**Product**
A pressure-side pool cleaner: it drives itself over the pool floor on returned filter water and collects debris as it goes.

**Who it is for**
- Owners of private pools with an ordinary filter pump and no booster pump.
- We supply it to a large pool-equipment manufacturer that reopens the price every year. It is a middle-priced product, so cost matters, but failures in the first season matter more.
- Volume: 20,000 a year.

**Water supply (given)**
- 1.5 bar at the wall fitting; use no more than 65 l/min.
- About 9 m of feed hose comes with the pool kit. It has swivels and a valve that now and then pulls the cleaner backwards out of corners. It ends in a leader hose of 9/16 inch (14.3 mm) bore.
- No electric power in the water.

**What it must do**
- Travel at about 0.27 m/s on a flat floor.
- Take in leaves, nuts and grit up to 25 mm high from the middle of its path.
- Carry 0.5 kg of wet debris.
- Stir up fine dirt beyond its own track, so that the pool filter catches it. The owner can turn this down.
- Turn away from walls by itself and right itself after a tumble.
- Climb walls if the owner sets it to.
- Be emptied without tools, and without spilling dirt back when lifted out.

**Size and mass**
- Width up to 260 mm; length up to 520 mm without hoses.
- Work fully submerged in 0.8 m of water.
- Up to 4 kg dry, so that anyone can lift it out.

**Environment**
- Chlorinated water down to 3 m deep, with sun and sand.
- Must not mark vinyl, tile or plaster.
- Wearing parts can be replaced with ordinary hand tools.

---

**What the water has to pay for**

Water must drive, lift debris, push and stir. After the feed hose, its valve, the leader and the inlet I count on 0.9 bar inside the cleaner, an estimate to be tested. That gives a jet speed of √(2 × 90,000 / 1000) = 13.4 m/s.

I share the flow between two drive jets of 3.5 mm, four suction jets of 2.4 mm, one thrust jet of 7 mm and a 4 mm stirring jet. Together they are 88 mm². At a discharge coefficient of 0.8 they take 88 × 13.4 × 0.8, or about 57 l/min, inside the 65 allowed. The tightest passage for the whole flow is the 10 mm bore of the inlet stem, where the water runs at 12 m/s. Its loss is the first thing to test.

**A cleaner that weighs almost nothing**

Under water the cleaner weighs about 5.4 N. Running, some 3.6 N of that stays on the front wheels. At a friction of 0.5 they grip with 1.8 N, against an estimated drag of 3.7 N, so driven wheels alone would spin.

Ballast could supply the grip. It would take 7.4 N on the front wheels, or about 0.44 kg more brass, and the cleaner would then be far too heavy to climb. I use a thrust jet at the rear instead. Ideally it gives 2 × 0.09 N/mm² × 38.5 mm² = 6.9 N, and about 5.4 N after losses in its 10.2 mm passage. The jet pushes, while the wheels set the pace, climb over steps and turn the cleaner at walls.

A 68 g brass bar 34 mm ahead of the front axle keeps load on the driven wheels. An HDPE float high at the rear lifts 2.5 N to right the cleaner. It clicks into seven places, 4 mm apart, along its arm for trim.

**From fast water to slow wheels**

At 0.27 m/s a 175 mm tyre turns at 30 rpm. A small water wheel in a flooded bowl runs light at about 420 rpm, so I need 14:1.

Two stages of 3.7:1 would use smaller gears, but add a countershaft, its bearings and more gears to keep clear of sand. One stage does it if the large gear is a ring inside the wheel: 13 teeth into 182 at module 0.8. Its pitch circle is 145.6 mm, which fits inside the tyre and adds no width.

The two drive jets strike 40 mm from the shaft. Ideally they give 2 × 1.73 N × 0.04 m = 0.14 N m at stall. In flooded water I expect 0.09 N m, and 0.06 N m at 230 rpm. That is 0.84 N m at the wheels, where 1.8 N of grip uses only 0.16 N m, so the tyres slip long before the turbine stalls. If one wheel takes the full 0.14 N m, its teeth carry 27 N over 6.5 mm of engaged width, about 17 MPa with the load at a tooth's tip.

The gears run open. Backlash of 0.3 mm and 0.6 mm of room beyond the pinion's tips let sand pass. Hollow dowels in the frame locate the axle and bearing blocks, so nobody has to set the 67.6 mm centres.

The shaft is stainless 316. Its pinions are 12.5 mm across, so the 12.7 mm bearings pass over them. The same acetal ball bearing serves the shaft and all four wheels.

**Lifting a nut without blocking the throat**

Jets firing upward in an open tube draw floor water with them, with no impeller to jam. A single 10 mm nozzle in the middle of the 61 mm bore would leave under 26 mm on each side, barely the size of the nut. Two injectors low on the wall leave 44 mm between them.

The belly is arched about 30 mm high along the middle, from the nose to the mouth. It drops lower at the flanks, which guides the water inward.

Above the tube stands a mesh bag, held up by the water. Two acetal flaps in its collar open with the flow and fall shut by weight. They leave with the bag, to keep leaves and nuts in. The collar comes off its two pegs with an 18° twist, and a spring clip closes the top.

**Walls, corners and fine dirt**

There is no steering. The front tyres stand about 9 mm ahead of the nose, meet the wall first and turn the cleaner or stop it. The valve in the feed hose does the rest.

The thrust jet sits in a ball joint and can be aimed 20° each way. Aimed 15° up, it pushes along a wall with 5.4 × cos 15° = 5.2 N. That is just short of the weight, so wheel grip must make up the rest and the drag as well.

Fine dirt is stirred by a whipping tail hose of about 1.1 m with a jet at its end. Eight soft 35 mm rings keep it off the liner, and a screw throttles it.

**Holding the inlet down**

The mast plugs into the manifold with an O-ring. At 1.5 bar the water pushes it up with 0.15 × 320 mm² = 48 N. A lug ties it to the suction tube, whose two feet are screwed through ribbed bosses in the frame. The pull lies behind both feet, so the rear one may carry 48 × 107 / 80 = 64 N. One lug screw carries the mast's 48 N, at under 5 MPa on the 3 mm plastic lug.

Four soft PVC hoses of 8 mm bore run from the manifold to the turbine and injectors, on barbs with clips. Their bends keep a radius of at least 22 mm.

**Materials and tools for 20,000 a year**

This volume pays for injection moulds, so nearly every shaped part is moulded, with draft and even walls.
- The hidden frame is ABS; the sunlit hood and lower shell are ASA; the cover is polycarbonate, for knocks.
- Most pressure parts are PVC, which takes solvent cement.
- Wheels, stub axles and turbine wheel are acetal, which runs wet without grease.
- Tyres and tail rings are TPU.
- Spacers are sawn from tube and axle plates are stamped.

One wheel and one stub axle serve all four corners, so the rear wheels carry gear teeth that they don't use. That is cheaper than a second mould.

**Assembly and service**

The frame takes its inserts, nose weight and the finished shaft with turbine and bearings. Then come the turbine cap, stub axles, suction tube, manifold, thrust jet and hoses. Wheels go on with one screw each. Cover, hood and lower shell close the body; mast, float, tail and bag follow. Caps and wheels come off with a screwdriver, bearings tap out of the hub, and tyres pull off the rim.

**Check against the brief**

- Volume: suited to moulding. The 31 moulds and the unit cost are not costed.
- Flow: 57 l/min by calculation, which rests on the estimated 0.9 bar; to be tested. The 14.3 mm leader fits the stem.
- Speed: 0.27 m/s by calculation, if the front tyres don't slip; to be tested. At that speed they must hold back 5.4 − 3.7 = 1.7 N of thrust, nearly all of their estimated 1.8 N of grip. Grip and drag must be measured before release, and the thrust jet made smaller or the nose heavier if the tyres slip.
- Debris 25 mm high: met for passage, with about 29 mm at the mouth's edge, 44 mm between injectors and 48 mm in the valve seat. Lift of heavy grit is to be tested.
- 0.5 kg of debris: the bag holds about 3 litres in its middle part alone; to be tested full.
- Width: met, 230 mm over the hub caps.
- Length: met, 460 mm with the float fully out.
- Depth of 0.8 m: met, 685 mm high.
- Mass: met, about 3 kg by estimate.
- Stirring, turning at walls and self-righting: to be tested. The stirring can be turned down with a screwdriver.
- Climbing: to be tested with an empty bag. The jet's 5.2 N is just short of the 5.4 N of weight, and wheel grip must also cover the drag, which takes 3.7 N at full speed on the floor, so at best it climbs slowly. Missed with a bag of sand, which adds about 3 N. To hold that 8.4 N the jet would need 8.4 / 5.2 = 1.6 times its area, and all jets together would then take about 72 l/min, over the 65 allowed. Is it enough for you if it climbs only with a nearly empty bag?
- Emptying without tools: met. Without spills: missed for fine sand, which can fall through the 0.6 mm slit between the flaps; how much is to be tested. Leaves and nuts could hold a flap open, which is to be tested too. Before release one flap must get a soft lip that covers the slit. Under water a flap of 2.6 cm³ weighs only 2.6 × 0.41 = 1.1 g, or about 0.01 N, which may not bend the lip. If the flap with the lip shuts first, the other can then come to rest on it and stay ajar. The lip's softness, its hold on the acetal and a way to make its flap shut last have to be worked out, and a trial must show that it holds back sand and that both flaps still fall shut by weight. The model still lacks this lip.
- Liner: TPU tyres and rings touch it most, the acetal tail tip now and then; marking is to be tested.
- 3 m depth, chlorine, sun and sand: to be tested, above all the acetal parts in chlorine.
- First season without failures: not shown. The life of bearings and gear teeth has to be worked out for a season's running hours and proved in sandy water.
- Service with hand tools: met, though bag, collar and flaps are bonded together and change as one.

Two more weak spots stay open. The rear wheels carry only 0.2 N at rest, so the tail and float trim matter. Sliding the float fully out takes off 2.5 × 24 / 220 = 0.27 N and would lift them, so its travel must be shortened or ballast moved back. Each stub axle springs from the 2.2 mm wall of a hollow block, so a drop onto one wheel must be tested. The stress in that wall has to be worked out first, and the block ribbed behind the axle if it is too high.

design.py (build123d, millimetres) builds the pieces and their assembly, and ends with product, the parts list, where each made piece names the folder of its shop programs. Its other words: bodies: what moves as one, the first standing still; joins: how the copies of a body hold; joints: a tree, each at 0 in the pose drawn; holds_by: the pair that keeps a setting, or hand, or load; stops: copies that meet at the end of a range; couples: gears, screws, belts and cables; rolls: how it runs on the floor; order: each copy with the way it comes from, and how far; show: about six seconds of the product at work; comes_out: pulls right out; along: threaded on before the wire is fixed; tube: a soft hose that may be pinched shut; in_place: wound, tied or threaded where it sits; yearly: how many are made in a year; spec: the ratings, loads, sizes and flows of such a product; turn: leaves its place by turning; drives: what moves each axis; tools: tool points with their payload. Part 1 of 3:

FILE: design.py
"""Pressure-side pool cleaner. It drives toward -x; a water turbine turns both front wheels."""

import functools
import math

from build123d import *


# Running gear
TYRE_D, TYRE_W, TREAD, TYRE_LIP, TYRE_LIP_R, TYRE_STRETCH = 175, 25, 2.4, 2.5, 79, 0.016
WHEELBASE, OVER_TYRES = 220, 228
AXLE_Z = TYRE_D / 2
AXLE_X = WHEELBASE / 2
WHEEL_Y = OVER_TYRES / 2 - TYRE_W  # inboard face of the tyres
RIM_R = TYRE_D / 2 - TREAD
WHEEL_WALL, WEB_Z, HUB_D, HUB_Z0, HUB_Z1 = 2.3, 11, 33, -2.5, 16.5
HUB_BORE, HUB_PRESS = 25, 0.06  # the shoulder between the bearings, and their grip on the diameter
WHEEL_RIBS, RIB_R, RIB_SIZE, RIB_H = 6, 36, (41, 1.6), 9
CAP_R, CAP_Z, CAP_RISE, CAP_WALL, CAP_FOOT_Z = 64.5, 17.8, 8, 1.5, WEB_Z + WHEEL_WALL
CAP_SLOTS, CAP_SLOT_R = 6, 12
CAP_TABS, TAB_ANGLE, TAB_T, TAB_ROOT, TAB_BARB, CATCH_Z = 6, 7, 1, CAP_Z - 1, 0.5, WEB_Z + 1.4  # the cap's spring tabs
BEARING_BORE, BEARING_D, BEARING_W = 12.7, 28.6, 6.35  # inch size R8, acetal rings
BEARING_LIP, NIBS, NIB_W, HUB_FLOAT, AXLE_D = 0.35, 4, 5, 0.3, BEARING_BORE - 0.03

# Gear stage, 14 : 1
MODULE, PINION_TEETH, RING_TEETH, SHIFT, BACKLASH, PRESSURE_ANGLE = 0.8, 13, 182, 0.3, 0.3, 20
RING_Z0, RING_Z1, ROOT_ROOM = 2.5, 10.5, 0.6  # the room under the pinion's tips takes run-out and sand
RATIO = RING_TEETH / PINION_TEETH
PINION_D = MODULE * (PINION_TEETH + 2 + 2 * SHIFT)
SHAFT_X = -AXLE_X + MODULE * (RING_TEETH - PINION_TEETH) / 2
SHAFT_D, JOURNAL_D, SHAFT_END, PINION_W, NECK_D, NECK_W = 13, BEARING_BORE + 0.01, 98, 8, 8.6, 11
SHAFT_BEARING_Y, SPACER_D, SPACER_BORE, END_PLAY = 69, 16, 13.4, 0.35

# Turbine
TURBINE_Y, TURBINE_D, DISC_D, VANES, VANE_W, VANE_T = 45, 89, 63, 12, 16, 3
TURBINE_HUB_D, TURBINE_HUB_W, PIN_D, PIN_L, PIN_Y = 19, 19, 3, 18, 5.5
BOWL_R, BOWL_W = 49.5, 22
JET_RADIUS, JET_GAP, JET_ANGLE, JET_D = 40, 35, 30, 3.5  # both streams touch a circle of JET_RADIUS
ELBOW_SEAT, ELBOW_RISE, ELBOW_SWING, CAP_SCREW_X = 53, 13, 29, (-58, 58)

# Frame
DECK_Z, SKIRT_Z, FRAME_WALL, FRAME_X0, FRAME_X1, FRAME_Y = 106, 65, 2.3, -156, 160, 79.5
BLOCK_L, BLOCK_W, BLOCK_H, BLOCK_SHIFT, BLOCK_SCREWS, BLOCK_Y = 40, 19, 13, 11, 20, 70.5
RECESS_Z, RECESS_Y, RECESS_L = AXLE_Z - BLOCK_H / 2, 59, 47
PLATE_T, PLATE_R, PLATE_HOLE = 1.21, 2, 4.5
PILLOW_L, PILLOW_W, PILLOW_EAR, PILLOW_SCREWS, PILLOW_Y = 56, 11, 4, 45, 72.5
AXLE_DOWEL, PILLOW_DOWEL, DOWEL_PLAY = (7.4, 5), (6.2, 1.6), 0.08  # hollow dowels round the screws, across and high; they fix the gears' centres
INSERT_D, INSERT_L, INSERT_HEAD, INSERT_Z = 5.6, 7.2, (8, 0.8), RECESS_Z - 10.7  # headed, and set from below, so that the screws draw them home
KEYWAY_W = 11  # lets the injectors through the deck, and clocks the suction tube
FOOT_RIB, FOOT_RIB_H = 1.7, 9  # under the deck at each foot of the suction tube, which holds the mast down against the water's pressure
CHANNEL_R, SHIELD_Y0, SHIELD_Y1, SHIELD_SCREWS = 10, -58, 29, [(-16, -45), (16, 18)]
POST_Z, POSTS = 158, [(x, y) for x in (-120, 135) for y in (-22, 22)]
WELL_Z, WELLS = 90, [(-85, -18), (-85, 18), (135, -45), (135, 45)]
WEIGHT_X, WEIGHT_SIZE, WEIGHT_HOLES = -144, (19.05, 90, 4.76), (-30, 30)
VENTS = [(-10, -46, 20, 20), (102, -41, 26, 30), (42, -63, 40, 16), (45, 63, 36, 16), (-100, 0, 16, 16), (-88, -40, 30, 16), (70, 38, 20, 16),
    (138, 0, 24, 16)]
PILOT, CLEAR, BOSS_D, BOSS_H = 2.8, 4, 7.5, 12  # for 3.5 mm screws that form their own thread

# Shells: side profiles (x, z) at three distances from the middle plane
SEAM_Z, BODY_Y, SHELL_WALL, SIDE_LEAN, SHOULDER_R = AXLE_Z, 84, 2, 2, 4
FENDER_R, FENDER_Y, FENDER_LEAN, FENDER_DROP = 92, 84.4, 1, 2.5
COVER_PROFILES = {
    0: [(-173, SEAM_Z), (-171, 110), (-164, 132), (-150, 151), (-129, 164), (-104, 170), (-78, 171), (-45, 169), (-8, 168), (25, 175), (58, 186),
        (88, 190), (120, 180), (149, 161), (171, 132), (182, SEAM_Z)],
    45: [(-179, SEAM_Z), (-176, 110), (-168, 133), (-153, 152), (-131, 165), (-105, 171), (-78, 172), (-45, 170), (-8, 168), (25, 175), (58, 186),
        (88, 190), (120, 180), (150, 162), (173, 133), (184, SEAM_Z)],
    87: [(-189, SEAM_Z), (-185, 110), (-175, 134), (-160, 154), (-139, 169), (-112, 177), (-80, 178), (-45, 173), (-8, 169), (25, 177), (58, 188),
        (88, 191), (120, 182), (151, 166), (175, 136), (188, SEAM_Z)],
}
BELLY_PROFILES = {  # an arch 30 high leads nuts and pebbles from the nose to the mouth
    0: [(-173, SEAM_Z), (-169, 71), (-159, 55), (-144, 43), (-124, 35), (-100, 31), (-65, 30), (-20, 30), (30, 25), (75, 16), (112, 17),
        (143, 25), (166, 43), (178, 65), (182, SEAM_Z)],
    45: [(-179, SEAM_Z), (-175, 69), (-166, 52), (-151, 37), (-131, 28), (-105, 23), (-67, 22), (-20, 22), (30, 20), (75, 15), (112, 16),
        (144, 24), (168, 42), (180, 65), (184, SEAM_Z)],
    87: [(-189, SEAM_Z), (-186, 66), (-178, 45), (-163, 26), (-142, 14), (-112, 9), (-70, 13), (-20, 15), (30, 15), (75, 15), (113, 14),
        (147, 21), (172, 40), (184, 64), (188, SEAM_Z)],
}
NOTCH_D, MOUTH_D, MOUTH_Z = 19, 92, 37
DRAIN_X, DRAINS, DRAIN_PITCH, DRAIN_SIZE = (-45, 100), 7, 16, (26, 5)
COVER_OPENING = [(-72, 52), (0, 58), (76, 58)]  # x and half width under the hood
MAST_PLAY, LUG_SLOT = 0.6, (-7, 1.5)  # the keyhole in which the cover steadies the mast
HOOD_ROWS = [(-185, 93, 46), (-183, 113, 46), (-176, 135, 47), (-158, 157, 48), (-132, 171, 49), (-100, 177, 51), (-55, 176, 57), (-8, 174, 66),
    (25, 181, 69), (58, 192, 69), (88, 196, 69), (118, 187, 68), (140, 175, 66), (161, 157, 62)]  # x, z, half width
HOOD_LIP_Z, HOOD_END, HOOD_CAMBER, HOOD_GAP = 101, 155, 1.5, 0.3
CROWN_ROWS = [(160, -88, 126, 65), (182, -69, 121, 57), (203, -49, 117, 49), (224, -23, 113, 38)]  # z, front, rear, half width
CROWN_RIM, CROWN_BLEND = [(-50, 218), (37, 211), (135, 186)], 5
WINDOW_Z, WINDOW_W, WINDOW_H, WINDOW_R = 122, 82, 33, 13
GRILLE_DEPTH, GRILLE_WALL, GRILLE_HOLE, GRILLE_PITCH = 6, 1.5, 2, 3.8
GRILLE_FACE = [(-186.5, 100), (-183.2, 120), (-173.3, 142)]

# Suction tube, flap and bag
TUBE_X, TUBE_D, TUBE_Z0, TUBE_Z1, THROAT_Z, THROAT_D, TUBE_BORE = 30, 66, 30, 243, 130, 59.5, 61.5
PEG_Z, PEG_D, PEG_R, TUBE_RIB_Z, TUBE_RIB_L, TUBE_RIB_H = 232, 6.5, 38.5, 193, 44, 1.4
TUBE_FOOT, FOOT_H = (40, 11), BOSS_H + 2  # beside the injectors' line, so that a driver passes them
INJECTOR_Z, INJECTOR_D, INJECTOR_R, INJECTOR_JET, INJECTOR_AIM = 48, 10, 22, 2.4, 12
FLAP_R, FLAP_H, FLAP_WALL, FLAP_HINGE, FLAP_PIN, FLAP_OPEN = 28, 18, 1.5, 30, 2.6, 62  # the apex stops on the collar's bore
FLAP_CHORD, FLAP_SLIT, KNUCKLE_W, HINGE_L, HINGE_PLAY, SEAT_LAP, SEAT_T = 25.5, 0.6, 12, 22, 0.2, 1.2, 2.6
FLAP_Z = TUBE_Z1 + SEAT_T + FLAP_PIN / 2
KEEPER_Z, KEEPER_T, KEEPER_R, SEAT_KEY = FLAP_Z + FLAP_PIN / 2 + HINGE_PLAY, 2, 31.4, 4  # the collar's shoulder over the flaps' pins
COLLAR_D, COLLAR_BORE, COLLAR_Z0, BEAD_D, BEAD_Z, BEAD_H, TWIST = 73, 66.8, 217, 81, 241.5, 7, 18
FINGER_T, SLIT_W, DETENT = 2, 1.4, 0.6  # the bayonet's spring finger, and how far the peg lifts it
RING_D, RING_Z, RING_H, SPIGOT_D = 78, 266, 28, 70.8
CLOTH, SEAM_W, SEAM_BEND = 0.8, 6, 2.5
HEM_Z, HEM_H, HEM_X, HEM_L, HEM_HALF, HEM_T, HEM_BEAD = 653, 22, 55.5, 143, 0.95, 1, 0.6
BAG_NECK, BAG_NECK_H, HEM_OPENING = SPIGOT_D / 2 + CLOTH, RING_H, HEM_L - 2 * SEAM_W
BAG_ROWS = [  # z, front, rear, half depth, 1 for a round section and less for a flat one
    *[(RING_Z + 1 + rise, TUBE_X - BAG_NECK, TUBE_X + BAG_NECK, BAG_NECK, 1) for rise in (0, BAG_NECK_H)],
    (312, -14, 67, 40, 1), (330, -20, 69, 42, 1), (346, -22, 81, 43, 1), (360, -24, 108, 44, 1), (380, -28, 151, 46, 1), (405, -32, 174, 48, 1),
    (440, -30, 185, 50, 1), (480, -33, 190, 50, 1), (515, -31, 181, 48, 1), (545, -29, 179, 45, 1), (582, -25, 160, 37, 1),
    (618, -20, 138, 24, 0.9), (640, -14, 124, 10, 0.7),
    *[(z, HEM_X - HEM_OPENING / 2, HEM_X + HEM_OPENING / 2, HEM_HALF, 0.5) for z in (HEM_Z - 1, HEM_Z + HEM_H / 2, HEM_Z + HEM_H)],
]
BAG_FOLDS = [  # from (x, z), to (x, z), height, width
    ((-12, 635), (10, 450), 8, 9), ((-2, 465), (54, 384), -10, 12), ((54, 380), (52, 325), -10, 11), ((-8, 567), (-30, 490), 5, 9),
    ((108, 636), (97, 600), -6, 9),
    ((17, 634), (35, 595), -5, 10), ((90, 368), (135, 400), 4, 10), ((30, 332), (50, 312), -3, 8), ((-20, 520), (-24, 400), -4, 8),
]
CLIP_X, CLIP_L, CLIP_D, CLIP_Z, CLIP_WALL, CLIP_GAP = 58.5, 119, 20, 675, 1.6, 3

# Feed mast, manifold, thrust jet and float
MAST_X, MAST_D, MAST_Z0, STEP_Z, STEM_D, MAST_Z1 = 97, 20, 146, 292, 14.5, 331
LUG_X, LUG_Z, LUG_T = 74, 217, 3
BRANCH_Z, BRANCH_D, BRANCH_L, BRANCH_BORE, FLOW_SCREW_X, FLOW_SCREW_L, FLOW_BOSS, FLOW_TRAVEL = 218, 16, 29, 6.3, 19, 16, 14.6, 4.5
ARM_Z, ARM_D, ARM_L = 264, 14, 70
ARM_BEAD, ARM_GROOVES, ARM_GROOVE_X, ARM_PITCH = 0.34, 7, 41, 4  # the float clicks along them to trim the cleaner
SOCKET_WALL, CLICK_ANGLE = 1.6, 30  # the float's socket springs oval between one nib and the pad across from it
FLOAT_X, FLOAT_L, FLOAT_D, FLOAT_WALL = 175.5, 126, 69, 3  # it lifts 2.5 N
OUTLET_Z, THRUST_Z, SOCKET_H = (118, 134), 126, 16
MANIFOLD_D, MANIFOLD_SCREWS, FOOT_T = 21, [(13, -15), (13, 15)], 2.5
BALL_X, BALL_D, PIPE_X, PIPE_D, THRUST_JET, THRUST_L, RETAINER_SCREWS, AIM = 158, 18, 109, 14, 7, 28, 32, 20
PIPE_BORE, THRUST_WALL = 10.2, 1.5

# Hoses: bore and outside, then corners (x, y, z) and bend radii
HOSE_BORE, HOSE_D, HOSE_BEND, BARB_L, CLAMP_W, CLAMP_AT = 8, 12.7, 22, 16, 7, 2  # 5/16 x 1/2 inch inner hose and its least bend radius
TAIL_BORE, TAIL_D, TAIL_JET = 9.5, 14.3, 4  # 3/8 x 9/16 inch sweep hose
WEAR_RING_D, WEAR_RING_W, BEAD_COLLAR_D, BEAD_COLLAR_L, FLUTES = 35, 10.5, 23, 25.5, 10
TAIL_Z = WEAR_RING_D / 2 + 0.3
TAIL_CORNERS = [
    (MAST_X + BRANCH_L, 0, BRANCH_Z), (196, 0, BRANCH_Z), (268, -44, 153), (268, -161, 58),
    *[(x, y, TAIL_Z) for x, y in ((186, -256), (38, -303), (-58, -354), (-74, -480), (32, -520), (131, -475))], (203, -401, 25),
]
TAIL_BENDS = [80, 130, 85, 85, 150, 60, 40, 42, 80]
RING_PLACES = [(2, 87), (3, 72), (4, 64), (5, 46), (6, 63), (7, 64), (8, 61), (9, 69)]  # run of the tail, mm from its first corner

UP = (Align.CENTER, Align.CENTER, Align.MIN)
SIDEWAYS, REARWARD = Plane.ZX, Plane.YZ  # for what is turned about y or x


def lean(height, degrees=1.0):
    """How far a drafted wall leans over that height."""
    return height * math.tan(math.radians(degrees))


def polar(radius, degrees):
    return radius * math.cos(math.radians(degrees)), radius * math.sin(math.radians(degrees))


def turned(*profile, at=Plane.XY):
    """The solid that a profile of (radius, height) points sweeps about the z axis of a plane."""
    with BuildPart() as solid:
        with BuildSketch(Plane.XZ):
            Polygon(*profile, align=None)
        revolve(axis=Axis.Z)
    return solid.part.moved(at.location)


def post(d, z0, z1, at=Plane.XY, draft=1.0):
    """A round boss or core pin, d across at z1 and thicker toward its root at z0."""
    return turned((0, z0), (d / 2 + lean(abs(z1 - z0), draft), z0), (d / 2, z1), (0, z1), at=at)


def dowel(d, height, at):
    """A drafted dowel with a lead-in, d across at its foot."""
    r = d / 2 - lean(height)
    return turned((0, -1), (d / 2 + lean(1), -1), (r + lean(0.4), height - 0.4), (r - 0.4, height), (0, height), at=at)


def upright(x, y, z=0):
    return Plane((x, y, z))


def aimed(origin, direction):
    return Plane(origin, z_dir=direction)


def barb(root, bore, at, length=BARB_L):
    """A hose barb that stands out from root, for a hose of that bore."""
    r, tip = bore / 2, root + length
    return turned((0, root - 1), (r, root - 1), (r, tip - 5.5), (r + 0.45, tip - 5.4), (r + 0.45, tip - 4.5), (r - 0.3, tip), (0, tip), at=at)


# ---------------------------------------------------------------- shells


def side_profile(side, inset):
    """The body above (side 1) or below (side -1) the seam, before its flanks are cut. It runs on past the seam."""
    profiles = COVER_PROFILES if side > 0 else BELLY_PROFILES
    steps = [0.0]
    for a, b in zip(profiles[0], profiles[0][1:]):
        steps.append(steps[-1] + math.dist(a, b))
    sections = []
    for y in sorted({s * y for y in profiles for s in (-1, 1)}):
        corners = [Vector(x, y, z) for x, z in profiles[abs(y)]]
        line = Edge.make_spline(corners, parameters=steps)
        ways = [line.tangent_at(p) for p in corners]
        points = [p + Vector(t.Z, 0, -t.X) * (side * inset) for p, t in zip(corners, ways)]
        points = [points[0] - ways[0] * 8, *points, points[-1] + ways[-1] * 8]
        curve = Edge.make_spline(points, parameters=[-8, *steps, steps[-1] + 8])
        sections.append(Wire([curve, Edge.make_line(points[-1], points[0])]))
    return Solid.make_loft(sections)


def flanks(side, half_width, degrees):
    """The room between two flanks that lean in from the seam."""
    with BuildPart() as room:
        with BuildSketch(Plane.YZ):
            Polygon(*[(s * (half_width - lean(h, degrees)), SEAM_Z + side * h) for s, h in ((-1, -4), (1, -4), (1, 120), (-1, 120))], align=None)
        extrude(amount=250, both=True)
    return room.part


@functools.cache
def skin(side, inset=0.0):
    """The body above or below the seam, inset from its outside."""
    with BuildPart() as body:
        add(side_profile(side, inset))
        add(flanks(side, BODY_Y - inset, SIDE_LEAN), mode=Mode.INTERSECT)
        fillet(body.edges().sort_by(SortBy.LENGTH)[-2:], SHOULDER_R - inset)
    return body.part


@functools.cache
def cover_body(inset=0.0):
    """The cover's skin, with an arch raised on its flank behind each wheel."""
    with BuildPart() as body:
        for side in (-1, 1):
            with BuildSketch(Plane.XZ.offset(side * (BODY_Y - 4))):
                with Locations((-AXLE_X, AXLE_Z), (AXLE_X, AXLE_Z)):
                    Circle(FENDER_R - inset)
            extrude(amount=6, both=True)
        add(flanks(1, FENDER_Y - inset, FENDER_LEAN), mode=Mode.INTERSECT)
        add(side_profile(1, FENDER_DROP + inset), mode=Mode.INTERSECT)
        add(skin(1, inset))
    return body.part


def seam_notches(side):
    """Openings at the seam for the four axles and the drive shaft."""
    r = NOTCH_D / 2
    with BuildPart() as notches:
        with BuildSketch(Plane.XZ):
            for x in (-AXLE_X, SHAFT_X, AXLE_X):
                with Locations((x, SEAM_Z - side * 0.4)):
                    Circle(r + 0.4)
        extrude(amount=150, both=True)
    return notches.part


def window(grow=0.0):
    """The nose window, narrowing rearward."""
    with BuildPart() as prism:
        with BuildSketch(Plane.YZ.offset(-190)):
            with Locations((0, WINDOW_Z)):
                RectangleRounded(WINDOW_W + 2 * grow, WINDOW_H + 2 * grow, WINDOW_R + grow)
        extrude(amount=36, taper=1)
    return prism.part


def jet_arch():
    """The opening through which the thrust jet is reached."""
    with BuildPart() as arch:
        with BuildSketch(Plane.YZ.offset(150)) as outline:
            Polygon((-27, SEAM_Z - 4), (27, SEAM_Z - 4), (23, THRUST_Z + 18), (-23, THRUST_Z + 18), align=None)
            fillet(outline.vertices().group_by(Axis.Y)[-1], 14)
        extrude(amount=100)
    return arch.part


def cover_cups(grow=0.0):
    """The rooms of the four sunk seats that the hood's bosses stand in."""
    return [post(10 + 2 * grow, 200, POST_Z + SHELL_WALL - grow, upright(x, y)) for x, y in POSTS]


def make_cover():
    with BuildPart() as cover:
        add(cover_body())
        add(cover_body(SHELL_WALL).cut(*cover_cups(SHELL_WALL)), mode=Mode.SUBTRACT)
        split(bisect_by=Plane.XY.offset(SEAM_Z), keep=Keep.TOP)
        add(cover_cups(), mode=Mode.SUBTRACT)
        with BuildSketch(Plane.XY.offset(POST_Z - 5)) as top:
            Polygon(*[(x, -y) for x, y in COVER_OPENING], *COVER_OPENING[::-1], align=None)
            fillet(top.vertices(), 20)
            with Locations((MAST_X, 0)):
                Circle(MAST_D / 2 + MAST_PLAY)
            with Locations((MAST_X, LUG_SLOT[0])):
                Rectangle(MAST_X - TUBE_X, LUG_SLOT[1] - LUG_SLOT[0], align=(Align.MAX, Align.MIN))
            with Locations(*POSTS):
                Circle(CLEAR / 2)
        extrude(amount=50, mode=Mode.SUBTRACT)
        add([window(0.6), jet_arch(), seam_notches(1)], mode=Mode.SUBTRACT)
    return cover.part


def belly_hollows(grow=0.0):
    """The suction mouth and the four screw wells."""
    r = TUBE_D / 2 + 0.4 + grow
    mouth = turned((0, 5), (MOUTH_D / 2 + 10 + 1.5 * grow, 5), (r + lean(4), MOUTH_Z - 4 + grow / 2), (r, MOUTH_Z + grow / 2),
        (0, MOUTH_Z + grow / 2), at=upright(TUBE_X, 0))
    return [mouth, *[post(9 + 2 * grow, 0, WELL_Z - SHELL_WALL + grow, upright(x, y)) for x, y in WELLS]]


def make_lower_shell():
    with BuildPart() as shell:
        add(skin(-1))
        split(bisect_by=Plane.XY.offset(SEAM_Z), keep=Keep.BOTTOM)
        add(skin(-1, SHELL_WALL).cut(*belly_hollows(SHELL_WALL)), mode=Mode.SUBTRACT)
        add([post(9 + 2 * SHELL_WALL, SEAM_Z, WELL_Z, upright(x, y)) for x, y in WELLS])
        add([*belly_hollows(), seam_notches(-1)], mode=Mode.SUBTRACT)
        with BuildSketch():
            with Locations((TUBE_X, 0)):
                Circle(TUBE_D / 2 + 0.4)
            with Locations(*WELLS):
                Circle(CLEAR / 2)
            with Locations(*[(x, 0) for x in DRAIN_X]):
                with GridLocations(1, DRAIN_PITCH, 1, DRAINS):
                    SlotOverall(*DRAIN_SIZE)
        extrude(amount=WELL_Z, mode=Mode.SUBTRACT)
    return shell.part


@functools.cache
def hood_strip(inset=0.0):
    """The band that runs from the nose over the cover, as a solid."""
    spine = Edge.make_spline([Vector(x, half, z) for x, z, half in HOOD_ROWS])
    first, count, sections = (0 if inset else 0.004), 28, []
    for k in range(count):
        u = first + (1 - first) * k / (count - 1)
        p, t = spine.position_at(u), spine.tangent_at(u)
        along = Vector(t.X, 0, t.Z).normalized()
        across = Plane((p.X, 0, p.Z), x_dir=(0, 1, 0), z_dir=along)
        w, top, low, corner = p.Y - inset, -inset, -22 - inset, 4 - 0.8 * inset
        slope = HOOD_CAMBER * 2 / p.Y
        side = [(w + lean(top - low, 10), low), (w + lean(corner, 10), top - corner), (w, top), (w - corner, top + corner * slope)]
        a, b, c, d, e, f, g, h = [across.from_local_coords(q) for q in [*side, *[(-x, y) for x, y in side[::-1]]]]
        crest = across.from_local_coords((0, top + w * slope))
        sections.append(Wire([Edge.make_line(a, b), Edge.make_bezier(b, c, d), Edge.make_bezier(d, crest, e), Edge.make_bezier(e, f, g),
            Edge.make_line(g, h), Edge.make_line(h, a)]))
    return Solid.make_loft(sections).split(aimed((HOOD_END - inset, 0, POST_Z), (1, 0, lean(1, 8))), Keep.BOTTOM)


def above_rim(drop=0.0):
    with BuildPart() as sky:
        with BuildSketch(Plane.XZ):
            with BuildLine():
                rim = ThreePointArc(*[(x, z - drop) for x, z in CROWN_RIM])
                Polyline(rim @ 1, (CROWN_RIM[-1][0], 240), (CROWN_RIM[0][0], 240), rim @ 0)
            make_face()
        extrude(amount=80, both=True)
    return sky.part


@functools.cache
def crown(inset=0.0):
    """The raised funnel round the suction tube and the mast."""
    with BuildPart() as funnel:
        for z, front, rear, half in CROWN_ROWS:
            x0, x1 = front + 1.45 * inset, rear - inset
            with BuildSketch(Plane.XY.offset(z)):
                with Locations(((x0 + x1) / 2, 0)):
                    Ellipse((x1 - x0) / 2, half - 1.1 * inset)
        loft()
    return funnel.part


def nose_corners():
    """What rounds the two corners of the hood's nose."""
    half = HOOD_ROWS[0][2] + 3
    with BuildPart() as corners:
        with BuildSketch(Plane.YZ.offset(-195)):
            with Locations((0, HOOD_LIP_Z + 4)):
                Rectangle(2 * half + 10, 28)
            with Locations((0, HOOD_LIP_Z + 28)):
                RectangleRounded(2 * half, 60, 19, mode=Mode.SUBTRACT)
        extrude(amount=30)
    return corners.part


def make_hood():
    with BuildPart() as hood:
        add(crown())
        add(hood_strip())
        fillet(hood.edges(Select.NEW).sort_by(SortBy.LENGTH)[-1], CROWN_BLEND)
        add(above_rim(), mode=Mode.SUBTRACT)
        for room in (skin(1, -HOOD_GAP), hood_strip(SHELL_WALL), crown(SHELL_WALL)):
            add(room, mode=Mode.SUBTRACT)
        split(bisect_by=Plane.XY.offset(HOOD_LIP_Z), keep=Keep.TOP)
        add([window(0.05), nose_corners()], mode=Mode.SUBTRACT)
        seat = POST_Z + SHELL_WALL
        for x, y in POSTS:  # screw bosses
            add(post(BOSS_D - 0.5, 195, seat, upright(x, y)) & hood_strip(SHELL_WALL / 2))
            add(post(PILOT, seat, 180, upright(x, y), 0.5) & hood_strip(SHELL_WALL), mode=Mode.SUBTRACT)
    return hood.part


def behind_grille_face(depth=0.0):
    with BuildPart() as behind:
        with BuildSketch(Plane.XZ):
            with BuildLine():
                face = ThreePointArc(*[(x + depth, z) for x, z in GRILLE_FACE])
                Polyline(face @ 1, (-140, GRILLE_FACE[-1][1]), (-140, GRILLE_FACE[0][1]), face @ 0)
            make_face()
        extrude(amount=70, both=True)
    return behind.part


def make_grille():
    w, h = WINDOW_W / 2 - GRILLE_WALL - 3, WINDOW_H / 2 - GRILLE_WALL - 3
    r = WINDOW_R - GRILLE_WALL - 3
    holes = [((i + j % 2 / 2) * GRILLE_PITCH, j * GRILLE_PITCH * math.sqrt(3) / 2) for i in range(-10, 11) for j in range(-4, 5)]
    with BuildPart() as grille:
        add(window())
        add(behind_grille_face(), mode=Mode.INTERSECT)
        add([behind_grille_face(GRILLE_DEPTH + GRILLE_WALL), window(-GRILLE_WALL).cut(behind_grille_face(GRILLE_DEPTH))], mode=Mode.SUBTRACT)
        with BuildSketch(Plane.YZ.offset(-190)):
            with Locations(*[(y, WINDOW_Z + z) for y, z in holes if math.hypot(max(abs(y) - w + r, 0), max(abs(z) - h + r, 0)) <= r]):
                Circle(GRILLE_HOLE / 2)
        extrude(amount=36, mode=Mode.SUBTRACT)
    return grille.part


# ---------------------------------------------------------------- wheels; z runs outward from the tyre's inboard face


def involute_teeth(teeth, root, tip, thickness):
    """A toothed outline between two radii; thickness is that of a tooth on the pitch circle. The first tooth lies on +x."""
    pitch, alpha = MODULE * teeth / 2, math.radians(PRESSURE_ANGLE)
    base = pitch * math.cos(alpha)

    def half_angle(radius):
        a = math.acos(min(base / radius, 1))
        return math.degrees(thickness / (2 * pitch) + math.tan(alpha) - alpha - math.tan(a) + a)

    foot = max(root, base)
    flank = [(r, half_angle(r)) for r in (foot, (foot + tip) / 2, tip)]
    step, edges = 360 / teeth, []
    for k in range(teeth):
        rising, falling = [[polar(r, k * step + s * a) for r, a in flank] for s in (-1, 1)]
        gap = [polar(r, k * step + a) for r, a in ((foot, flank[0][1]), (root, flank[0][1]), (root, step - flank[0][1]), (foot, step - flank[0][1]))]
        edges += [Edge.make_three_point_arc(*rising), Edge.make_line(rising[-1], falling[-1]), Edge.make_three_point_arc(*falling[::-1])]
        edges += [Edge.make_line(a, b) for a, b in zip(gap, gap[1:]) if a != b]
    return Wire(edges)


TOOTH = MODULE * (math.pi / 2 + 2 * SHIFT * math.tan(math.radians(PRESSURE_ANGLE)))
RING_TIP = MODULE * (RING_TEETH / 2 - 0.85 + SHIFT)
RING_ROOT = MODULE * (RING_TEETH / 2 + 1 + SHIFT) + ROOT_ROOM


def bearing_lip(face, way):
    """Profile points of the lead-in and the lip that snaps over a bearing's face."""
    seat = BEARING_D / 2
    return [(seat + 0.15, face + way * 1.4), (seat - BEARING_LIP, face + way * 0.45), (seat - BEARING_LIP, face + way * 0.15),
        (seat, face + way * 0.15)]


def round_the_cap(angle, *profile):
    """A profile of (radius, height) points, swept through an angle at each of the cap's tabs."""
    with BuildPart() as sectors:
        for k in range(CAP_TABS):
            with BuildSketch(Plane.XZ.rotated((0, 0, 360 * (k + 0.5) / CAP_TABS - angle / 2))):
                Polygon(*profile, align=None)
            revolve(axis=Axis.Z, revolution_arc=angle)
    return sectors.part


def catch_windows():
    """The openings in the web for the cap's tabs, each with a ledge that the mould reaches from behind."""
    inner, back = CAP_R - TAB_T - 1, CAP_R + TAB_BARB + 0.3
    return round_the_cap(TAB_ANGLE + 2, (inner, WEB_Z - 1), (back, WEB_Z - 1), (back, CATCH_Z), (CAP_R + 0.1, CATCH_Z), (CAP_R + 0.1, CAP_FOOT_Z),
        (inner, CAP_FOOT_Z))


def make_wheel():
    face, web, hub, seat = TYRE_W - TYRE_LIP, CAP_FOOT_Z, HUB_D / 2, (BEARING_D - HUB_PRESS) / 2
    ring, pocket = RING_ROOT + 1.5, CAP_R + TAB_BARB + 0.1
    with BuildPart() as wheel:
        with BuildSketch(Plane.XZ):
            Polygon(
                (RIM_R, RING_Z0), (RIM_R - 0.2, face), (TYRE_LIP_R - 0.2, face), (TYRE_LIP_R - 0.4, face + 1.5), (76.5, face + 1.5),
                (pocket + 0.08, CAP_Z), (pocket, web), (hub, web),  # rim, dished face and pocket for the cap
                # The bearings lie against the shoulder between them, and the axle's collar and washer keep them there
                (hub - 0.1, HUB_Z1), (seat + 0.4, HUB_Z1), (seat, HUB_Z1 - 0.5), (seat, HUB_Z1 - BEARING_W), (HUB_BORE / 2, HUB_Z1 - BEARING_W),
                (HUB_BORE / 2, HUB_Z0 + BEARING_W), (seat, HUB_Z0 + BEARING_W), (seat, HUB_Z0 + 0.5), (seat + 0.4, HUB_Z0), (hub - 0.25, HUB_Z0),
                (hub, WEB_Z),
                (67.4, WEB_Z), (67.6, 16.2), (RING_TIP - 0.9, 18.4), (RING_TIP - 0.5, RING_Z1 + 1), (RING_TIP - 0.3, RING_Z1),
                (ring - 1, RING_Z1), (ring - 1, RING_Z0), (ring, RING_Z0), (ring + 0.35, face - WHEEL_WALL),  # gear ring
                (RIM_R - WHEEL_WALL - 0.2, face - WHEEL_WALL), (RIM_R - WHEEL_WALL + 0.1, RING_Z0), align=None)
        revolve(axis=Axis.Z)
        with BuildSketch(Plane.XY.offset(WEB_Z)):  # ribs
            with PolarLocations(RIB_R, WHEEL_RIBS):
                Rectangle(*RIB_SIZE)
        extrude(amount=-RIB_H, taper=1)
        add(round_the_cap(TAB_ANGLE + 2, (pocket + 0.5, web), (CAP_R + 0.1, web), (pocket + 0.5, CAP_Z - 0.5)))  # leads each tab to its window
        add(catch_windows(), mode=Mode.SUBTRACT)
        teeth = Face(Wire.make_circle(ring - 0.5), [involute_teeth(RING_TEETH, RING_TIP, RING_ROOT, TOOTH + BACKLASH)])
        extrude(teeth.moved(Pos(0, 0, RING_Z0)), amount=RING_Z1 - RING_Z0, dir=(0, 0, 1), clean=False)
    return wheel.part


def make_tyre():
    with BuildPart() as tyre:
        with BuildSketch(Plane.XZ) as section:
            with Locations((TYRE_LIP_R, 0)):
                Rectangle(TYRE_D / 2 - TYRE_LIP_R, TYRE_W, align=Align.MIN)
            fillet(section.vertices().group_by(Axis.X)[-1], 3.5)
            with Locations((TYRE_LIP_R, TYRE_LIP)):
                Rectangle(RIM_R + 0.1 - TYRE_LIP_R, TYRE_W - 2 * TYRE_LIP, align=Align.MIN, mode=Mode.SUBTRACT)
            with Locations((RIM_R * (1 - TYRE_STRETCH), TYRE_W / 2)):  # this land is drawn at its free size, and stretches the tyre on the rim
                Trapezoid(14, TYRE_STRETCH * RIM_R + 0.5, 65, rotation=90, align=(Align.CENTER, Align.MAX))
        revolve(axis=Axis.Z)
    return tyre.part


def cap_dome(inset=0.0):
    """The room under the hub cap's dome."""
    with BuildPart() as dome:
        with BuildSketch(Plane.XZ):
            with BuildLine():
                arc = TangentArc((0, CAP_Z + CAP_RISE - inset), (CAP_R - inset - 0.1, CAP_Z - inset), tangent=(1, 0))
                Polyline(arc @ 1, (CAP_R - inset, CAP_FOOT_Z), (0, CAP_FOOT_Z), arc @ 0)
            make_face()
        revolve(axis=Axis.Z)
    return dome.part


def tab_gaps():
    """The gaps in the cap's rim in which its tabs stand free."""
    return round_the_cap(TAB_ANGLE + 2.4, (CAP_R - 2, WEB_Z), (CAP_R + 1, WEB_Z), (CAP_R + 1, TAB_ROOT), (CAP_R - 2, TAB_ROOT))


def make_hub_cap():
    barb_r, root = CAP_R + TAB_BARB, TAB_ROOT + 0.2
    with BuildPart() as cap:
        add(cap_dome())
        add([cap_dome(CAP_WALL), tab_gaps()], mode=Mode.SUBTRACT)
        add(round_the_cap(TAB_ANGLE, (CAP_R - TAB_T - 0.15, root), (CAP_R - 0.15, root), (CAP_R, CATCH_Z), (barb_r, CATCH_Z - 0.2),
            (barb_r, CATCH_Z - 0.4), (CAP_R - 0.05, WEB_Z), (CAP_R - TAB_T, WEB_Z)))  # the barbs end flush with the web, clear of the pinion
        with BuildSketch(Plane.XY.offset(CAP_Z)):
            for k in range(CAP_SLOTS):
                SlotArc(Edge.make_three_point_arc(*[polar(CAP_SLOT_R, 360 * k / CAP_SLOTS + a) for a in (-15, 0, 15)]), 2.2)
        extrude(amount=CAP_RISE + 1, mode=Mode.SUBTRACT)
        with Locations((CAP_R, 0, CAP_Z - 1)):
            Box(1.8, 10, 3, align=UP, mode=Mode.SUBTRACT)  # pry notch
    return cap.part


AXLE_SHOULDER, AXLE_END = WHEEL_Y + HUB_Z0 - BLOCK_Y, WHEEL_Y + HUB_Z1 + HUB_FLOAT - BLOCK_Y


def hub_screw_hole():
    return post(4.8, AXLE_END, BLOCK_W / 2, SIDEWAYS, 0.5)


def make_stub_axle():
    """Along +y from the middle of its block, which is alike above and below, so that one piece serves all four corners."""
    r, screws = AXLE_D / 2, [(BLOCK_SHIFT + s * BLOCK_SCREWS / 2, 0) for s in (-1, 1)]
    with BuildPart() as axle:
        with BuildSketch():
            with Locations((BLOCK_SHIFT, 0)):
                RectangleRounded(BLOCK_L, BLOCK_W, 1.5)
        extrude(amount=BLOCK_H / 2, taper=1)
        with BuildSketch(Plane.XY.offset(BLOCK_H / 2)):
            with Locations((BLOCK_SHIFT, 0)):
                RectangleRounded(BLOCK_L - 4.4, BLOCK_W - 4.4, 1)
            with Locations(*screws):
                Circle(AXLE_DOWEL[0] / 2 + 1.8, mode=Mode.SUBTRACT)
        extrude(amount=1.2 - BLOCK_H / 2, taper=1, mode=Mode.SUBTRACT)
        add([post(AXLE_DOWEL[0] + DOWEL_PLAY - 2 * lean(BLOCK_H / 2), BLOCK_H / 2, 0, upright(x, y)) for x, y in screws], mode=Mode.SUBTRACT)
        mirror(about=Plane.XY)
        add(turned((0, BLOCK_W / 2 - 1), (r, BLOCK_W / 2 - 1), (r, AXLE_SHOULDER - 2), (r + 2, AXLE_SHOULDER - 2 + 0.1), (r + 2, AXLE_SHOULDER),
            (r, AXLE_SHOULDER), (r, AXLE_END - 0.5), (r - 0.5, AXLE_END), (0, AXLE_END), at=SIDEWAYS))
        add(hub_screw_hole(), mode=Mode.SUBTRACT)
    return axle.part


def make_axle_plate():
    with BuildPart() as plate:
        with BuildSketch():
            RectangleRounded(BLOCK_L, BLOCK_W, PLATE_R)
            with GridLocations(BLOCK_SCREWS, 1, 2, 1):
                Circle(PLATE_HOLE / 2, mode=Mode.SUBTRACT)
        extrude(amount=PLATE_T)
    return plate.part



AXLE_SCREWS = [(sx * (AXLE_X - BLOCK_SHIFT + k * BLOCK_SCREWS / 2), sy * BLOCK_Y) for sx in (-1, 1) for sy in (-1, 1) for k in (-1, 1)]
PILLOW_HOLES = [(SHAFT_X + k * PILLOW_SCREWS / 2, sy * PILLOW_Y) for sy in (-1, 1) for k in (-1, 1)]
DECK_SCREWS = {
    "cap": [(SHAFT_X + x, TURBINE_Y) for x in CAP_SCREW_X],
    "shield": [(SHAFT_X + x, y) for x, y in SHIELD_SCREWS],
    "manifold": [(MAST_X + x, y) for x, y in MANIFOLD_SCREWS],
    "weight": [(WEIGHT_X, y) for y in WEIGHT_HOLES],
}
TUBE_SCREWS = [(TUBE_X + s * TUBE_FOOT[0], s * TUBE_FOOT[1]) for s in (-1, 1)]


def frame_plan(inset=0.0):
    """The room under the deck and inside its skirt."""
    with BuildPart() as plan:
        with BuildSketch(Plane.XY.offset(SKIRT_Z)):
            with Locations(((FRAME_X0 + FRAME_X1) / 2, 0)):
                RectangleRounded(FRAME_X1 - FRAME_X0 + 1 - 2 * inset, 2 * FRAME_Y + 1 - 2 * inset, 14 - inset)
        extrude(amount=DECK_Z - SKIRT_Z - inset, taper=1)
    return plan.part


def trough(radius, y0, y1):
    """A pocket from the deck down to a half round about the shaft, with draft all round."""
    rise = DECK_Z + 1 - AXLE_Z
    with BuildPart() as pocket:
        with BuildSketch(Plane.XZ):
            with BuildLine():
                bottom = ThreePointArc((SHAFT_X - radius, AXLE_Z + lean(radius)), (SHAFT_X, AXLE_Z - radius + lean(radius)),
                    (SHAFT_X + radius, AXLE_Z + lean(radius)))
                Polyline(bottom @ 1, (SHAFT_X + radius + lean(rise), DECK_Z + 1), (SHAFT_X - radius - lean(rise), DECK_Z + 1), bottom @ 0)
            make_face()
        extrude(amount=100, both=True)
        with BuildSketch(Plane.YZ):
            Polygon((y0 + lean(80), DECK_Z - 78), (y1 - lean(80), DECK_Z - 78), (y1, DECK_Z + 2), (y0, DECK_Z + 2), align=None)
        extrude(amount=150, both=True, mode=Mode.INTERSECT)
    return pocket.part


def frame_pockets(grow=0.0):
    """Axle recesses, bearing recesses, shaft channel and turbine bowl."""
    with BuildPart() as pockets:
        with BuildSketch(Plane.XY.offset(RECESS_Z - grow)):
            for sy in (-1, 1):
                with Locations(*[(sx * (AXLE_X - BLOCK_SHIFT), sy * (RECESS_Y + 15)) for sx in (-1, 1)]):
                    RectangleRounded(RECESS_L + 2 * grow, 30 + 2 * grow, 1.5 + grow)
                with Locations((SHAFT_X, sy * (RECESS_Y + 15))):
                    RectangleRounded(PILLOW_L + 3 + 2 * grow, 30 + 2 * grow, 1.5 + grow)
                with Locations((-AXLE_X + RECESS_L, sy * (RECESS_Y + 15))):
                    Rectangle(RECESS_L, 30 + 2 * grow)
        extrude(amount=DECK_Z + 1 - RECESS_Z + grow, taper=-1)
        cradle, bowl = BEARING_D / 2 + 3.8 + grow, BOWL_W / 2 + grow
        add([trough(CHANNEL_R + grow, -90, 90), trough(BOWL_R + grow, TURBINE_Y - bowl, TURBINE_Y + bowl),
            trough(cradle, RECESS_Y + 5 - grow, 90), trough(cradle, -90, -RECESS_Y - 5 + grow)])
    return pockets.part


def frame_posts(inset=0.0):
    """Hollow posts that carry the cover and hood."""
    return [post(14.5 - 2 * inset, DECK_Z - 5, POST_Z - inset, upright(x, y)) for x, y in POSTS]


def make_frame():
    with BuildPart() as frame:
        add([frame_plan(), *frame_posts()])
        add(frame_plan(FRAME_WALL).cut(frame_pockets(FRAME_WALL)), mode=Mode.SUBTRACT)
        add(trough(BOWL_R + FRAME_WALL, TURBINE_Y - BOWL_W / 2 - FRAME_WALL, TURBINE_Y + BOWL_W / 2 + FRAME_WALL).split(Plane.XY.offset(SKIRT_Z),
            Keep.BOTTOM))
        under, floor = DECK_Z - 1, RECESS_Z - 1
        screws = [place for places in DECK_SCREWS.values() for place in places]
        add([post(BOSS_D, under, DECK_Z - BOSS_H, upright(x, y)) for x, y in screws + TUBE_SCREWS])
        with BuildSketch(Plane.XY.offset(under)):  # one rib to the shaft's channel, one to the rear skirt
            for (x, y), wall in zip(TUBE_SCREWS, (SHAFT_X + CHANNEL_R + 1, FRAME_X1 - 1)):
                with Locations(((x + wall) / 2, y)):
                    Rectangle(abs(wall - x), FOOT_RIB)
        extrude(amount=DECK_Z - FRAME_WALL - FOOT_RIB_H - under, taper=0.6)
        add([post(BOSS_D, under, WELL_Z, upright(x, y)) for x, y in WELLS])
        add([post(BOSS_D, floor, RECESS_Z - BOSS_H + 1, upright(x, y)) for x, y in PILLOW_HOLES])
        add([post(2 * INSERT_D, floor, INSERT_Z, upright(x, y)) for x, y in AXLE_SCREWS])
        add([frame_pockets(), *frame_posts(FRAME_WALL)], mode=Mode.SUBTRACT)
        add([dowel(*size, upright(x, y, RECESS_Z)) for places, size in ((AXLE_SCREWS, AXLE_DOWEL), (PILLOW_HOLES, PILLOW_DOWEL)) for x, y in places])
        add([post(PILOT - 0.1, z - BOSS_H - 5, z + 0.5, upright(x, y), 0.6)
            for places, z in ((screws + WELLS, DECK_Z), (PILLOW_HOLES, RECESS_Z + PILLOW_DOWEL[1])) for x, y in places], mode=Mode.SUBTRACT)
        add([post(CLEAR, DECK_Z - BOSS_H, DECK_Z, upright(x, y), 0.6) for x, y in TUBE_SCREWS], mode=Mode.SUBTRACT)
        add([post(INSERT_D - 0.04, INSERT_Z, INSERT_Z + INSERT_L + 1, upright(x, y), 0) for x, y in AXLE_SCREWS], mode=Mode.SUBTRACT)
        with BuildSketch(Plane.XY.offset(SKIRT_Z)):
            with Locations(*AXLE_SCREWS):
                Circle(2.15)  # M4 clearance
            with Locations(*POSTS):
                Circle(CLEAR / 2)
            with Locations((TUBE_X, 0)):
                Circle(TUBE_D / 2 + 0.3)
                RectangleRounded(2 * (INJECTOR_BARB + BARB_L + 1), KEYWAY_W, 3)
            with Locations((MAST_X, 0)):
                Circle(3.1)  # for the manifold's pilot
            for x, y, length, width in VENTS:
                with Locations((x, y)):
                    RectangleRounded(length, width, 6)
        extrude(amount=100, mode=Mode.SUBTRACT)
        with BuildSketch(Plane.XY.offset(AXLE_Z - BOWL_R - 5)):
            with Locations((SHAFT_X + 6, TURBINE_Y)):
                RectangleRounded(40, BOWL_W - 6, 4)  # the turbine's exhaust
        extrude(amount=20, mode=Mode.SUBTRACT)
    return frame.part


def make_nose_weight():
    with BuildPart() as weight:
        Box(*WEIGHT_SIZE, align=UP)
        with Locations(*[(0, y, WEIGHT_SIZE[2]) for y in WEIGHT_HOLES]):
            Hole(CLEAR / 2)
    return weight.part


def make_drive_shaft():
    """Along z. Both ends are cut as pinions, behind a neck into which the hob runs out."""
    r, tip, neck, teeth = SHAFT_D / 2, PINION_D / 2, NECK_D / 2, SHAFT_END - PINION_W
    with BuildPart() as shaft:
        add(turned((0, 0), (r, 0), (r, SHAFT_BEARING_Y - 1), (JOURNAL_D / 2, SHAFT_BEARING_Y - 0.5), (JOURNAL_D / 2, teeth - NECK_W - 0.6),
            (JOURNAL_D / 2 - 0.6, teeth - NECK_W), (neck, teeth - NECK_W), (neck, teeth), (0, teeth)))
        extrude(Face(involute_teeth(PINION_TEETH, tip - 2.25 * MODULE, tip, TOOTH)).moved(Pos(0, 0, teeth)), amount=PINION_W, dir=(0, 0, 1))
        mirror(about=Plane.XY)
        with Locations((0, 0, TURBINE_Y - PIN_Y)):
            Cylinder(PIN_D / 2, 2 * SHAFT_D, rotation=(0, 90, 0), mode=Mode.SUBTRACT)
    return shaft.part


def make_turbine_wheel():
    bore = SHAFT_D / 2 + 0.08
    with BuildPart() as wheel:
        add(turned((bore, 0), (DISC_D / 2, 0), (DISC_D / 2 - 0.05, 1.4), (TURBINE_HUB_D / 2, 1.4), (TURBINE_HUB_D / 2 - 0.15, TURBINE_HUB_W / 2),
            (bore + 0.5, TURBINE_HUB_W / 2), (bore + 0.08, TURBINE_HUB_W / 2 - 0.4)))
        root = DISC_D / 2 - 6
        with BuildSketch():
            with PolarLocations((TURBINE_D / 2 + root) / 2, VANES, start_angle=180 / VANES):
                Rectangle(TURBINE_D / 2 - root, VANE_T)
        extrude(amount=VANE_W / 2, taper=1)
        mirror(about=Plane.XY)
        with Locations((0, 0, -PIN_Y)):
            Cylinder(PIN_D / 2, TURBINE_HUB_D + 1, rotation=(0, 90, 0), mode=Mode.SUBTRACT)
    return wheel.part


LONG_SPACER = TURBINE_Y - TURBINE_HUB_W / 2 + SHAFT_BEARING_Y - END_PLAY
SHORT_SPACER = SHAFT_BEARING_Y - TURBINE_Y - TURBINE_HUB_W / 2 - END_PLAY


def spacer(length):
    with BuildPart() as tube:
        with BuildSketch():
            Circle(SPACER_D / 2)
            Circle(SPACER_BORE / 2, mode=Mode.SUBTRACT)
        extrude(amount=length)
    return tube.part


def make_long_spacer():
    return spacer(LONG_SPACER)


def make_short_spacer():
    return spacer(SHORT_SPACER)


def make_bearing_block():
    """About the shaft's axis, y outward. The bearing snaps in from inboard, against a shoulder."""
    r, foot = BEARING_D / 2 + 2.8, RECESS_Z - AXLE_Z
    with BuildPart() as block:
        with BuildSketch(Plane.XZ):
            with BuildLine():
                arch = ThreePointArc((-r, 0.3), (0, r), (r, 0.3))
                Polyline(arch @ 1, (r + 0.12, foot), (-r - 0.12, foot), arch @ 0)
            make_face()
            Circle(r - 0.2)
        extrude(amount=PILLOW_W, both=True)
        with BuildSketch(Plane.YZ):
            Polygon(*[(s * (PILLOW_W / 2 - 0.15 - lean(abs(z - foot), 0.6)), z)
                for s, z in ((-1, -r), (1, -r), (1, foot), (1, r + 1), (-1, r + 1), (-1, foot))], align=None)
        extrude(amount=r + 1, both=True, mode=Mode.INTERSECT)
        with BuildSketch(Plane.XY.offset(foot)):
            RectangleRounded(PILLOW_L, PILLOW_W, 2)
        extrude(amount=PILLOW_EAR)
        with GridLocations(PILLOW_SCREWS, 1, 2, 1):
            Cylinder(CLEAR / 2, 2 * r, mode=Mode.SUBTRACT)
        add([bearing_seat(), nib_windows(), *dowel_seats()], mode=Mode.SUBTRACT)
    return block.part


def dowel_seats():
    """Counterbores under the bearing block's ears."""
    foot, (d, height) = RECESS_Z - AXLE_Z, PILLOW_DOWEL
    return [post(d + DOWEL_PLAY - 2 * lean(height + 0.2), foot - 1, foot + height + 0.2, upright(s * PILLOW_SCREWS / 2, 0)) for s in (-1, 1)]

def bearing_seat():
    """The bearing's room. Its lip is left as four nibs."""
    seat, start, shoulder = BEARING_D / 2, -PILLOW_W / 2, SHAFT_BEARING_Y + BEARING_W - PILLOW_Y
    mouth = [(0, start - 1), (seat + 1.1, start - 1), *bearing_lip(shoulder - BEARING_W, -1)]
    with BuildPart() as room:
        add(turned(*mouth, (seat, shoulder), (seat - 1.6, shoulder), (seat - 1.6, PILLOW_W), (0, PILLOW_W), at=SIDEWAYS))
        with BuildSketch(SIDEWAYS):
            Circle(seat)
            with PolarLocations(seat, NIBS, start_angle=45):
                Rectangle(4, NIB_W, mode=Mode.SUBTRACT)
        extrude(amount=start)
    return room.part


def nib_windows():
    """The openings through which the mould reaches the back of each nib."""
    with BuildPart() as windows:
        with BuildSketch(SIDEWAYS.offset(SHAFT_BEARING_Y - PILLOW_Y - 0.15)):
            with PolarLocations(BEARING_D / 2 - 1.2, NIBS, start_angle=45):
                Rectangle(3, NIB_W + 0.6)
        extrude(amount=PILLOW_W, taper=-0.6)
    return windows.part


def make_shaft_shield():
    """A strip over the shaft's channel; y as in the frame."""
    with BuildPart() as shield:
        with BuildSketch():
            with Locations((0, (SHIELD_Y0 + SHIELD_Y1) / 2)):
                RectangleRounded(2 * CHANNEL_R + 5, SHIELD_Y1 - SHIELD_Y0, 3)
            for x, y in SHIELD_SCREWS:
                SlotCenterPoint((x / 2, y), (x, y), 10)
            with Locations(*SHIELD_SCREWS):
                Circle(CLEAR / 2, mode=Mode.SUBTRACT)
        extrude(amount=2)
    return shield.part


def nozzle(angle):
    """Where a jet is aimed from, about the shaft: z runs up the stream from the point where it strikes."""
    (x, z), (dx, dz) = polar(JET_RADIUS, 180 - angle), polar(1, 90 - angle)
    return aimed((x, 0, z), (dx, 0, dz))


CAP_FOOT, NOZZLE_SEAT, NOZZLE_D, NOZZLE_BARB = DECK_Z - AXLE_Z, JET_GAP + 5, 8, 13
NOZZLE_ROOT = NOZZLE_SEAT + 1.6


def turbine_room(grow=0.0):
    """The room under the turbine cap's dome, with a step for each jet."""
    r, half = BOWL_R + grow, BOWL_W / 2 + grow
    facet = [nozzle(JET_ANGLE).origin + nozzle(JET_ANGLE).z_dir * (NOZZLE_SEAT - FRAME_WALL + grow) + Vector(x, 0, z)
        for x, z in (polar(6 + grow, 180 - JET_ANGLE), polar(-16, 180 - JET_ANGLE))]
    knee = facet[0] - nozzle(JET_ANGLE).z_dir * (10 + 1.5 * grow)  # the wall runs beside the slanted stream, and leaves it room to spread
    with BuildPart() as room:
        with BuildSketch(Plane.XZ):
            Circle(r)
            Polygon((-r - 0.5, CAP_FOOT - 2), (-r, JET_GAP + grow), (0, JET_GAP + grow), (0, CAP_FOOT - 2), align=None)
            Polygon(*[(p.X, p.Z) for p in facet], (knee.X - 0.6, JET_GAP), (knee.X, knee.Z), align=None)
        extrude(amount=20, both=True)
        with BuildSketch(Plane.YZ):
            Polygon((-half, CAP_FOOT), (half, CAP_FOOT), (half - lean(45), CAP_FOOT + 45), (lean(45) - half, CAP_FOOT + 45), align=None)
        extrude(amount=60, both=True, mode=Mode.INTERSECT)
    return room.part


def turbine_cap_blank():
    with BuildPart() as cap:
        add(turbine_room(FRAME_WALL))
        with BuildSketch(Plane.XY.offset(CAP_FOOT)):
            with Locations((sum(CAP_SCREW_X) / 2, 0)):
                RectangleRounded(CAP_SCREW_X[1] - CAP_SCREW_X[0] + 10, BOWL_W + 2 * FRAME_WALL + 1, 10)
            with Locations(*[(x, 0) for x in CAP_SCREW_X]):
                Circle(CLEAR / 2, mode=Mode.SUBTRACT)
        extrude(amount=FOOT_T)
        add(post(14.5, JET_GAP, ELBOW_SEAT, nozzle(0)))
        add(turbine_room(), mode=Mode.SUBTRACT)
        add([post(10.1, ELBOW_SEAT, JET_GAP + FRAME_WALL, nozzle(0), 0.5), post(JET_D, JET_GAP - 1, NOZZLE_SEAT, nozzle(0), 0)], mode=Mode.SUBTRACT)
    return cap.part


def make_turbine_cap():
    with BuildPart() as cap:
        add(turbine_cap_blank())
        with Locations(nozzle(JET_ANGLE).offset(NOZZLE_SEAT)):
            Hole(NOZZLE_D / 2 + 0.05, depth=5)
    return cap.part


def nozzle_bore():
    tip = NOZZLE_ROOT + NOZZLE_BARB
    return turned((0, JET_GAP), (JET_D / 2, JET_GAP), (JET_D / 2 + 0.03, JET_GAP + 3), (2.6, NOZZLE_SEAT + 2), (2.75, tip), (0, tip))


def make_turbine_nozzle():
    """The second jet, along its stream."""
    r = NOZZLE_D / 2
    with BuildPart() as jet:
        add(turned((0, JET_GAP), (r - 0.5, JET_GAP), (r, JET_GAP + 0.5), (r, NOZZLE_SEAT), (6.2, NOZZLE_SEAT), (6.2, NOZZLE_ROOT), (0, NOZZLE_ROOT)))
        add(barb(NOZZLE_ROOT, HOSE_BORE, Plane.XY, NOZZLE_BARB))
        add(nozzle_bore(), mode=Mode.SUBTRACT)
    return jet.part


ELBOW_BARB = 7


def make_elbow():
    """About the crossing of its two bores: the spigot points down, the barb along +x."""
    ahead = REARWARD
    with BuildPart() as elbow:
        add(turned((0, -ELBOW_RISE - 10), (4.5, -ELBOW_RISE - 10), (5, -ELBOW_RISE - 9.5), (5, -ELBOW_RISE), (6, -ELBOW_RISE + 0.1), (6, 4),
            (4.5, 5.5), (0, 5.7)))
        add([turned((0, 0), (5.2, 0), (5.2, ELBOW_BARB - 0.1), (0, ELBOW_BARB), at=ahead), barb(ELBOW_BARB, HOSE_BORE, ahead)])
        add(elbow_bores(), mode=Mode.SUBTRACT)
    return elbow.part


def elbow_bores():
    return [post(6.2, -ELBOW_RISE - 10, 3.3, draft=0.6), post(5, ELBOW_BARB + BARB_L, 0, REARWARD, 0.6)]


# ---------------------------------------------------------------- suction tube, mast and jets; heights as in the product


def tube_bore():
    return turned((0, TUBE_Z0), (TUBE_BORE / 2 + 0.6, TUBE_Z0), (TUBE_BORE / 2, TUBE_Z0 + 1), (THROAT_D / 2, THROAT_Z), (TUBE_BORE / 2, TUBE_Z1),
        (0, TUBE_Z1))


def tube_foot(way):
    """A screw boss on a web, drawn the way the mould opens, and the key that lies in the deck's keyway."""
    r, (x, y) = TUBE_D / 2, TUBE_FOOT
    with BuildPart() as foot:
        with BuildSketch(Plane.XY.offset(DECK_Z)):
            Polygon((r - 2, 0), (r + 0.1, 0), (r + 0.3, y - 1), (x, y - 1), (x, y + 1), (r - 4, y + 1), align=None)
            with Locations((x, y)):
                Circle(BOSS_D / 2)
        extrude(amount=FOOT_H)
        with BuildSketch(Plane.XY.offset(DECK_Z)):
            Polygon((r - 2, -KEYWAY_W / 2 + 0.1), (r + 1.9, -KEYWAY_W / 2 + 0.1), (r + 2, 0), (r + 1.9, KEYWAY_W / 2 - 0.1),
                (r - 2, KEYWAY_W / 2 - 0.1), align=None)
        extrude(amount=-FRAME_WALL)
        add(post(PILOT - 0.1, DECK_Z, DECK_Z + BOSS_H, upright(x, y), 0.5), mode=Mode.SUBTRACT)
    return foot.part.rotate(Axis.Z, 90 - 90 * way)


def tube_ribs():
    """Seven ribs, one at each eighth of the round but the lug's, drawn the way the mould opens."""
    r = TUBE_D / 2
    with BuildPart() as ribs:
        for way in (-1, 1):
            with BuildSketch(Plane.XZ):
                with Locations(*[(polar(r + TUBE_RIB_H / 2, angle)[0], TUBE_RIB_Z) for angle in (45, 90, 135)]):
                    SlotOverall(TUBE_RIB_L, 3.2, rotation=90)
            extrude(amount=way * (r + 2), taper=0.7)
        with Locations((-r, 0, TUBE_RIB_Z)):
            Box(6, 2.4, TUBE_RIB_L)
        Cylinder(r + TUBE_RIB_H, TUBE_Z1, align=UP, mode=Mode.INTERSECT)
    return ribs.part


def suction_tube_blank():
    r = TUBE_D / 2
    with BuildPart() as tube:
        add(turned((0, TUBE_Z0), (r - 0.4, TUBE_Z0), (r, TUBE_Z0 + 1), (r, TUBE_Z1 - 0.6), (r - 0.4, TUBE_Z1), (0, TUBE_Z1)))
        for way in (-1, 1):
            side = aimed((0, 0, PEG_Z), (0, way, 0))
            add(post(PEG_D - 0.1, r - 2, PEG_R, side))
            add(post(2.4, PEG_R, r - 0.5, side), mode=Mode.SUBTRACT)
            add(tube_foot(way))
        add(tube_ribs())
        with BuildSketch(Plane.XZ) as lug:
            reach = MAST_X - TUBE_X - MAST_D / 2 - 1
            Polygon((r - 1, LUG_Z + 12), (r - 1, LUG_Z - 24), (reach, LUG_Z - 10), (reach, LUG_Z + 12), align=None)
            fillet(lug.vertices().group_by(Axis.X)[-1], 3)
            with Locations((LUG_X - TUBE_X, LUG_Z)):
                Circle(CLEAR / 2, mode=Mode.SUBTRACT)
        extrude(amount=LUG_T)
        with BuildSketch(Plane.XZ.offset(LUG_T)):  # the lug's two stiffeners
            Polygon((r - 2, LUG_Z + 9.5), (reach - 4, LUG_Z + 9.5), (reach - 4, LUG_Z + 11), (r - 2, LUG_Z + 11), align=None)
            Polygon((r - 2, LUG_Z - 17), (reach - 4, LUG_Z - 8), (reach - 4, LUG_Z - 6.4), (r - 2, LUG_Z - 15.4), align=None)
        extrude(amount=2.5)
        add(tube_bore(), mode=Mode.SUBTRACT)
    return tube.part


def make_suction_tube():
    with BuildPart() as tube:
        add(suction_tube_blank())
        with Locations((0, 0, INJECTOR_Z)):
            Cylinder(INJECTOR_D / 2 + 0.05, TUBE_D + 2, rotation=(0, 90, 0), mode=Mode.SUBTRACT)  # for the injectors
    return tube.part


INJECTOR_BARB = TUBE_D / 2 + 1
INJECTOR_JETS = [aimed((INJECTOR_R + 4.2, y, 0), (-math.sin(math.radians(INJECTOR_AIM)), 0, math.cos(math.radians(INJECTOR_AIM))))
    for y in (-1.9, 1.9)]


def injector_bore():
    return post(5.2, INJECTOR_BARB + BARB_L, INJECTOR_R + 1.8, REARWARD, 0.5)
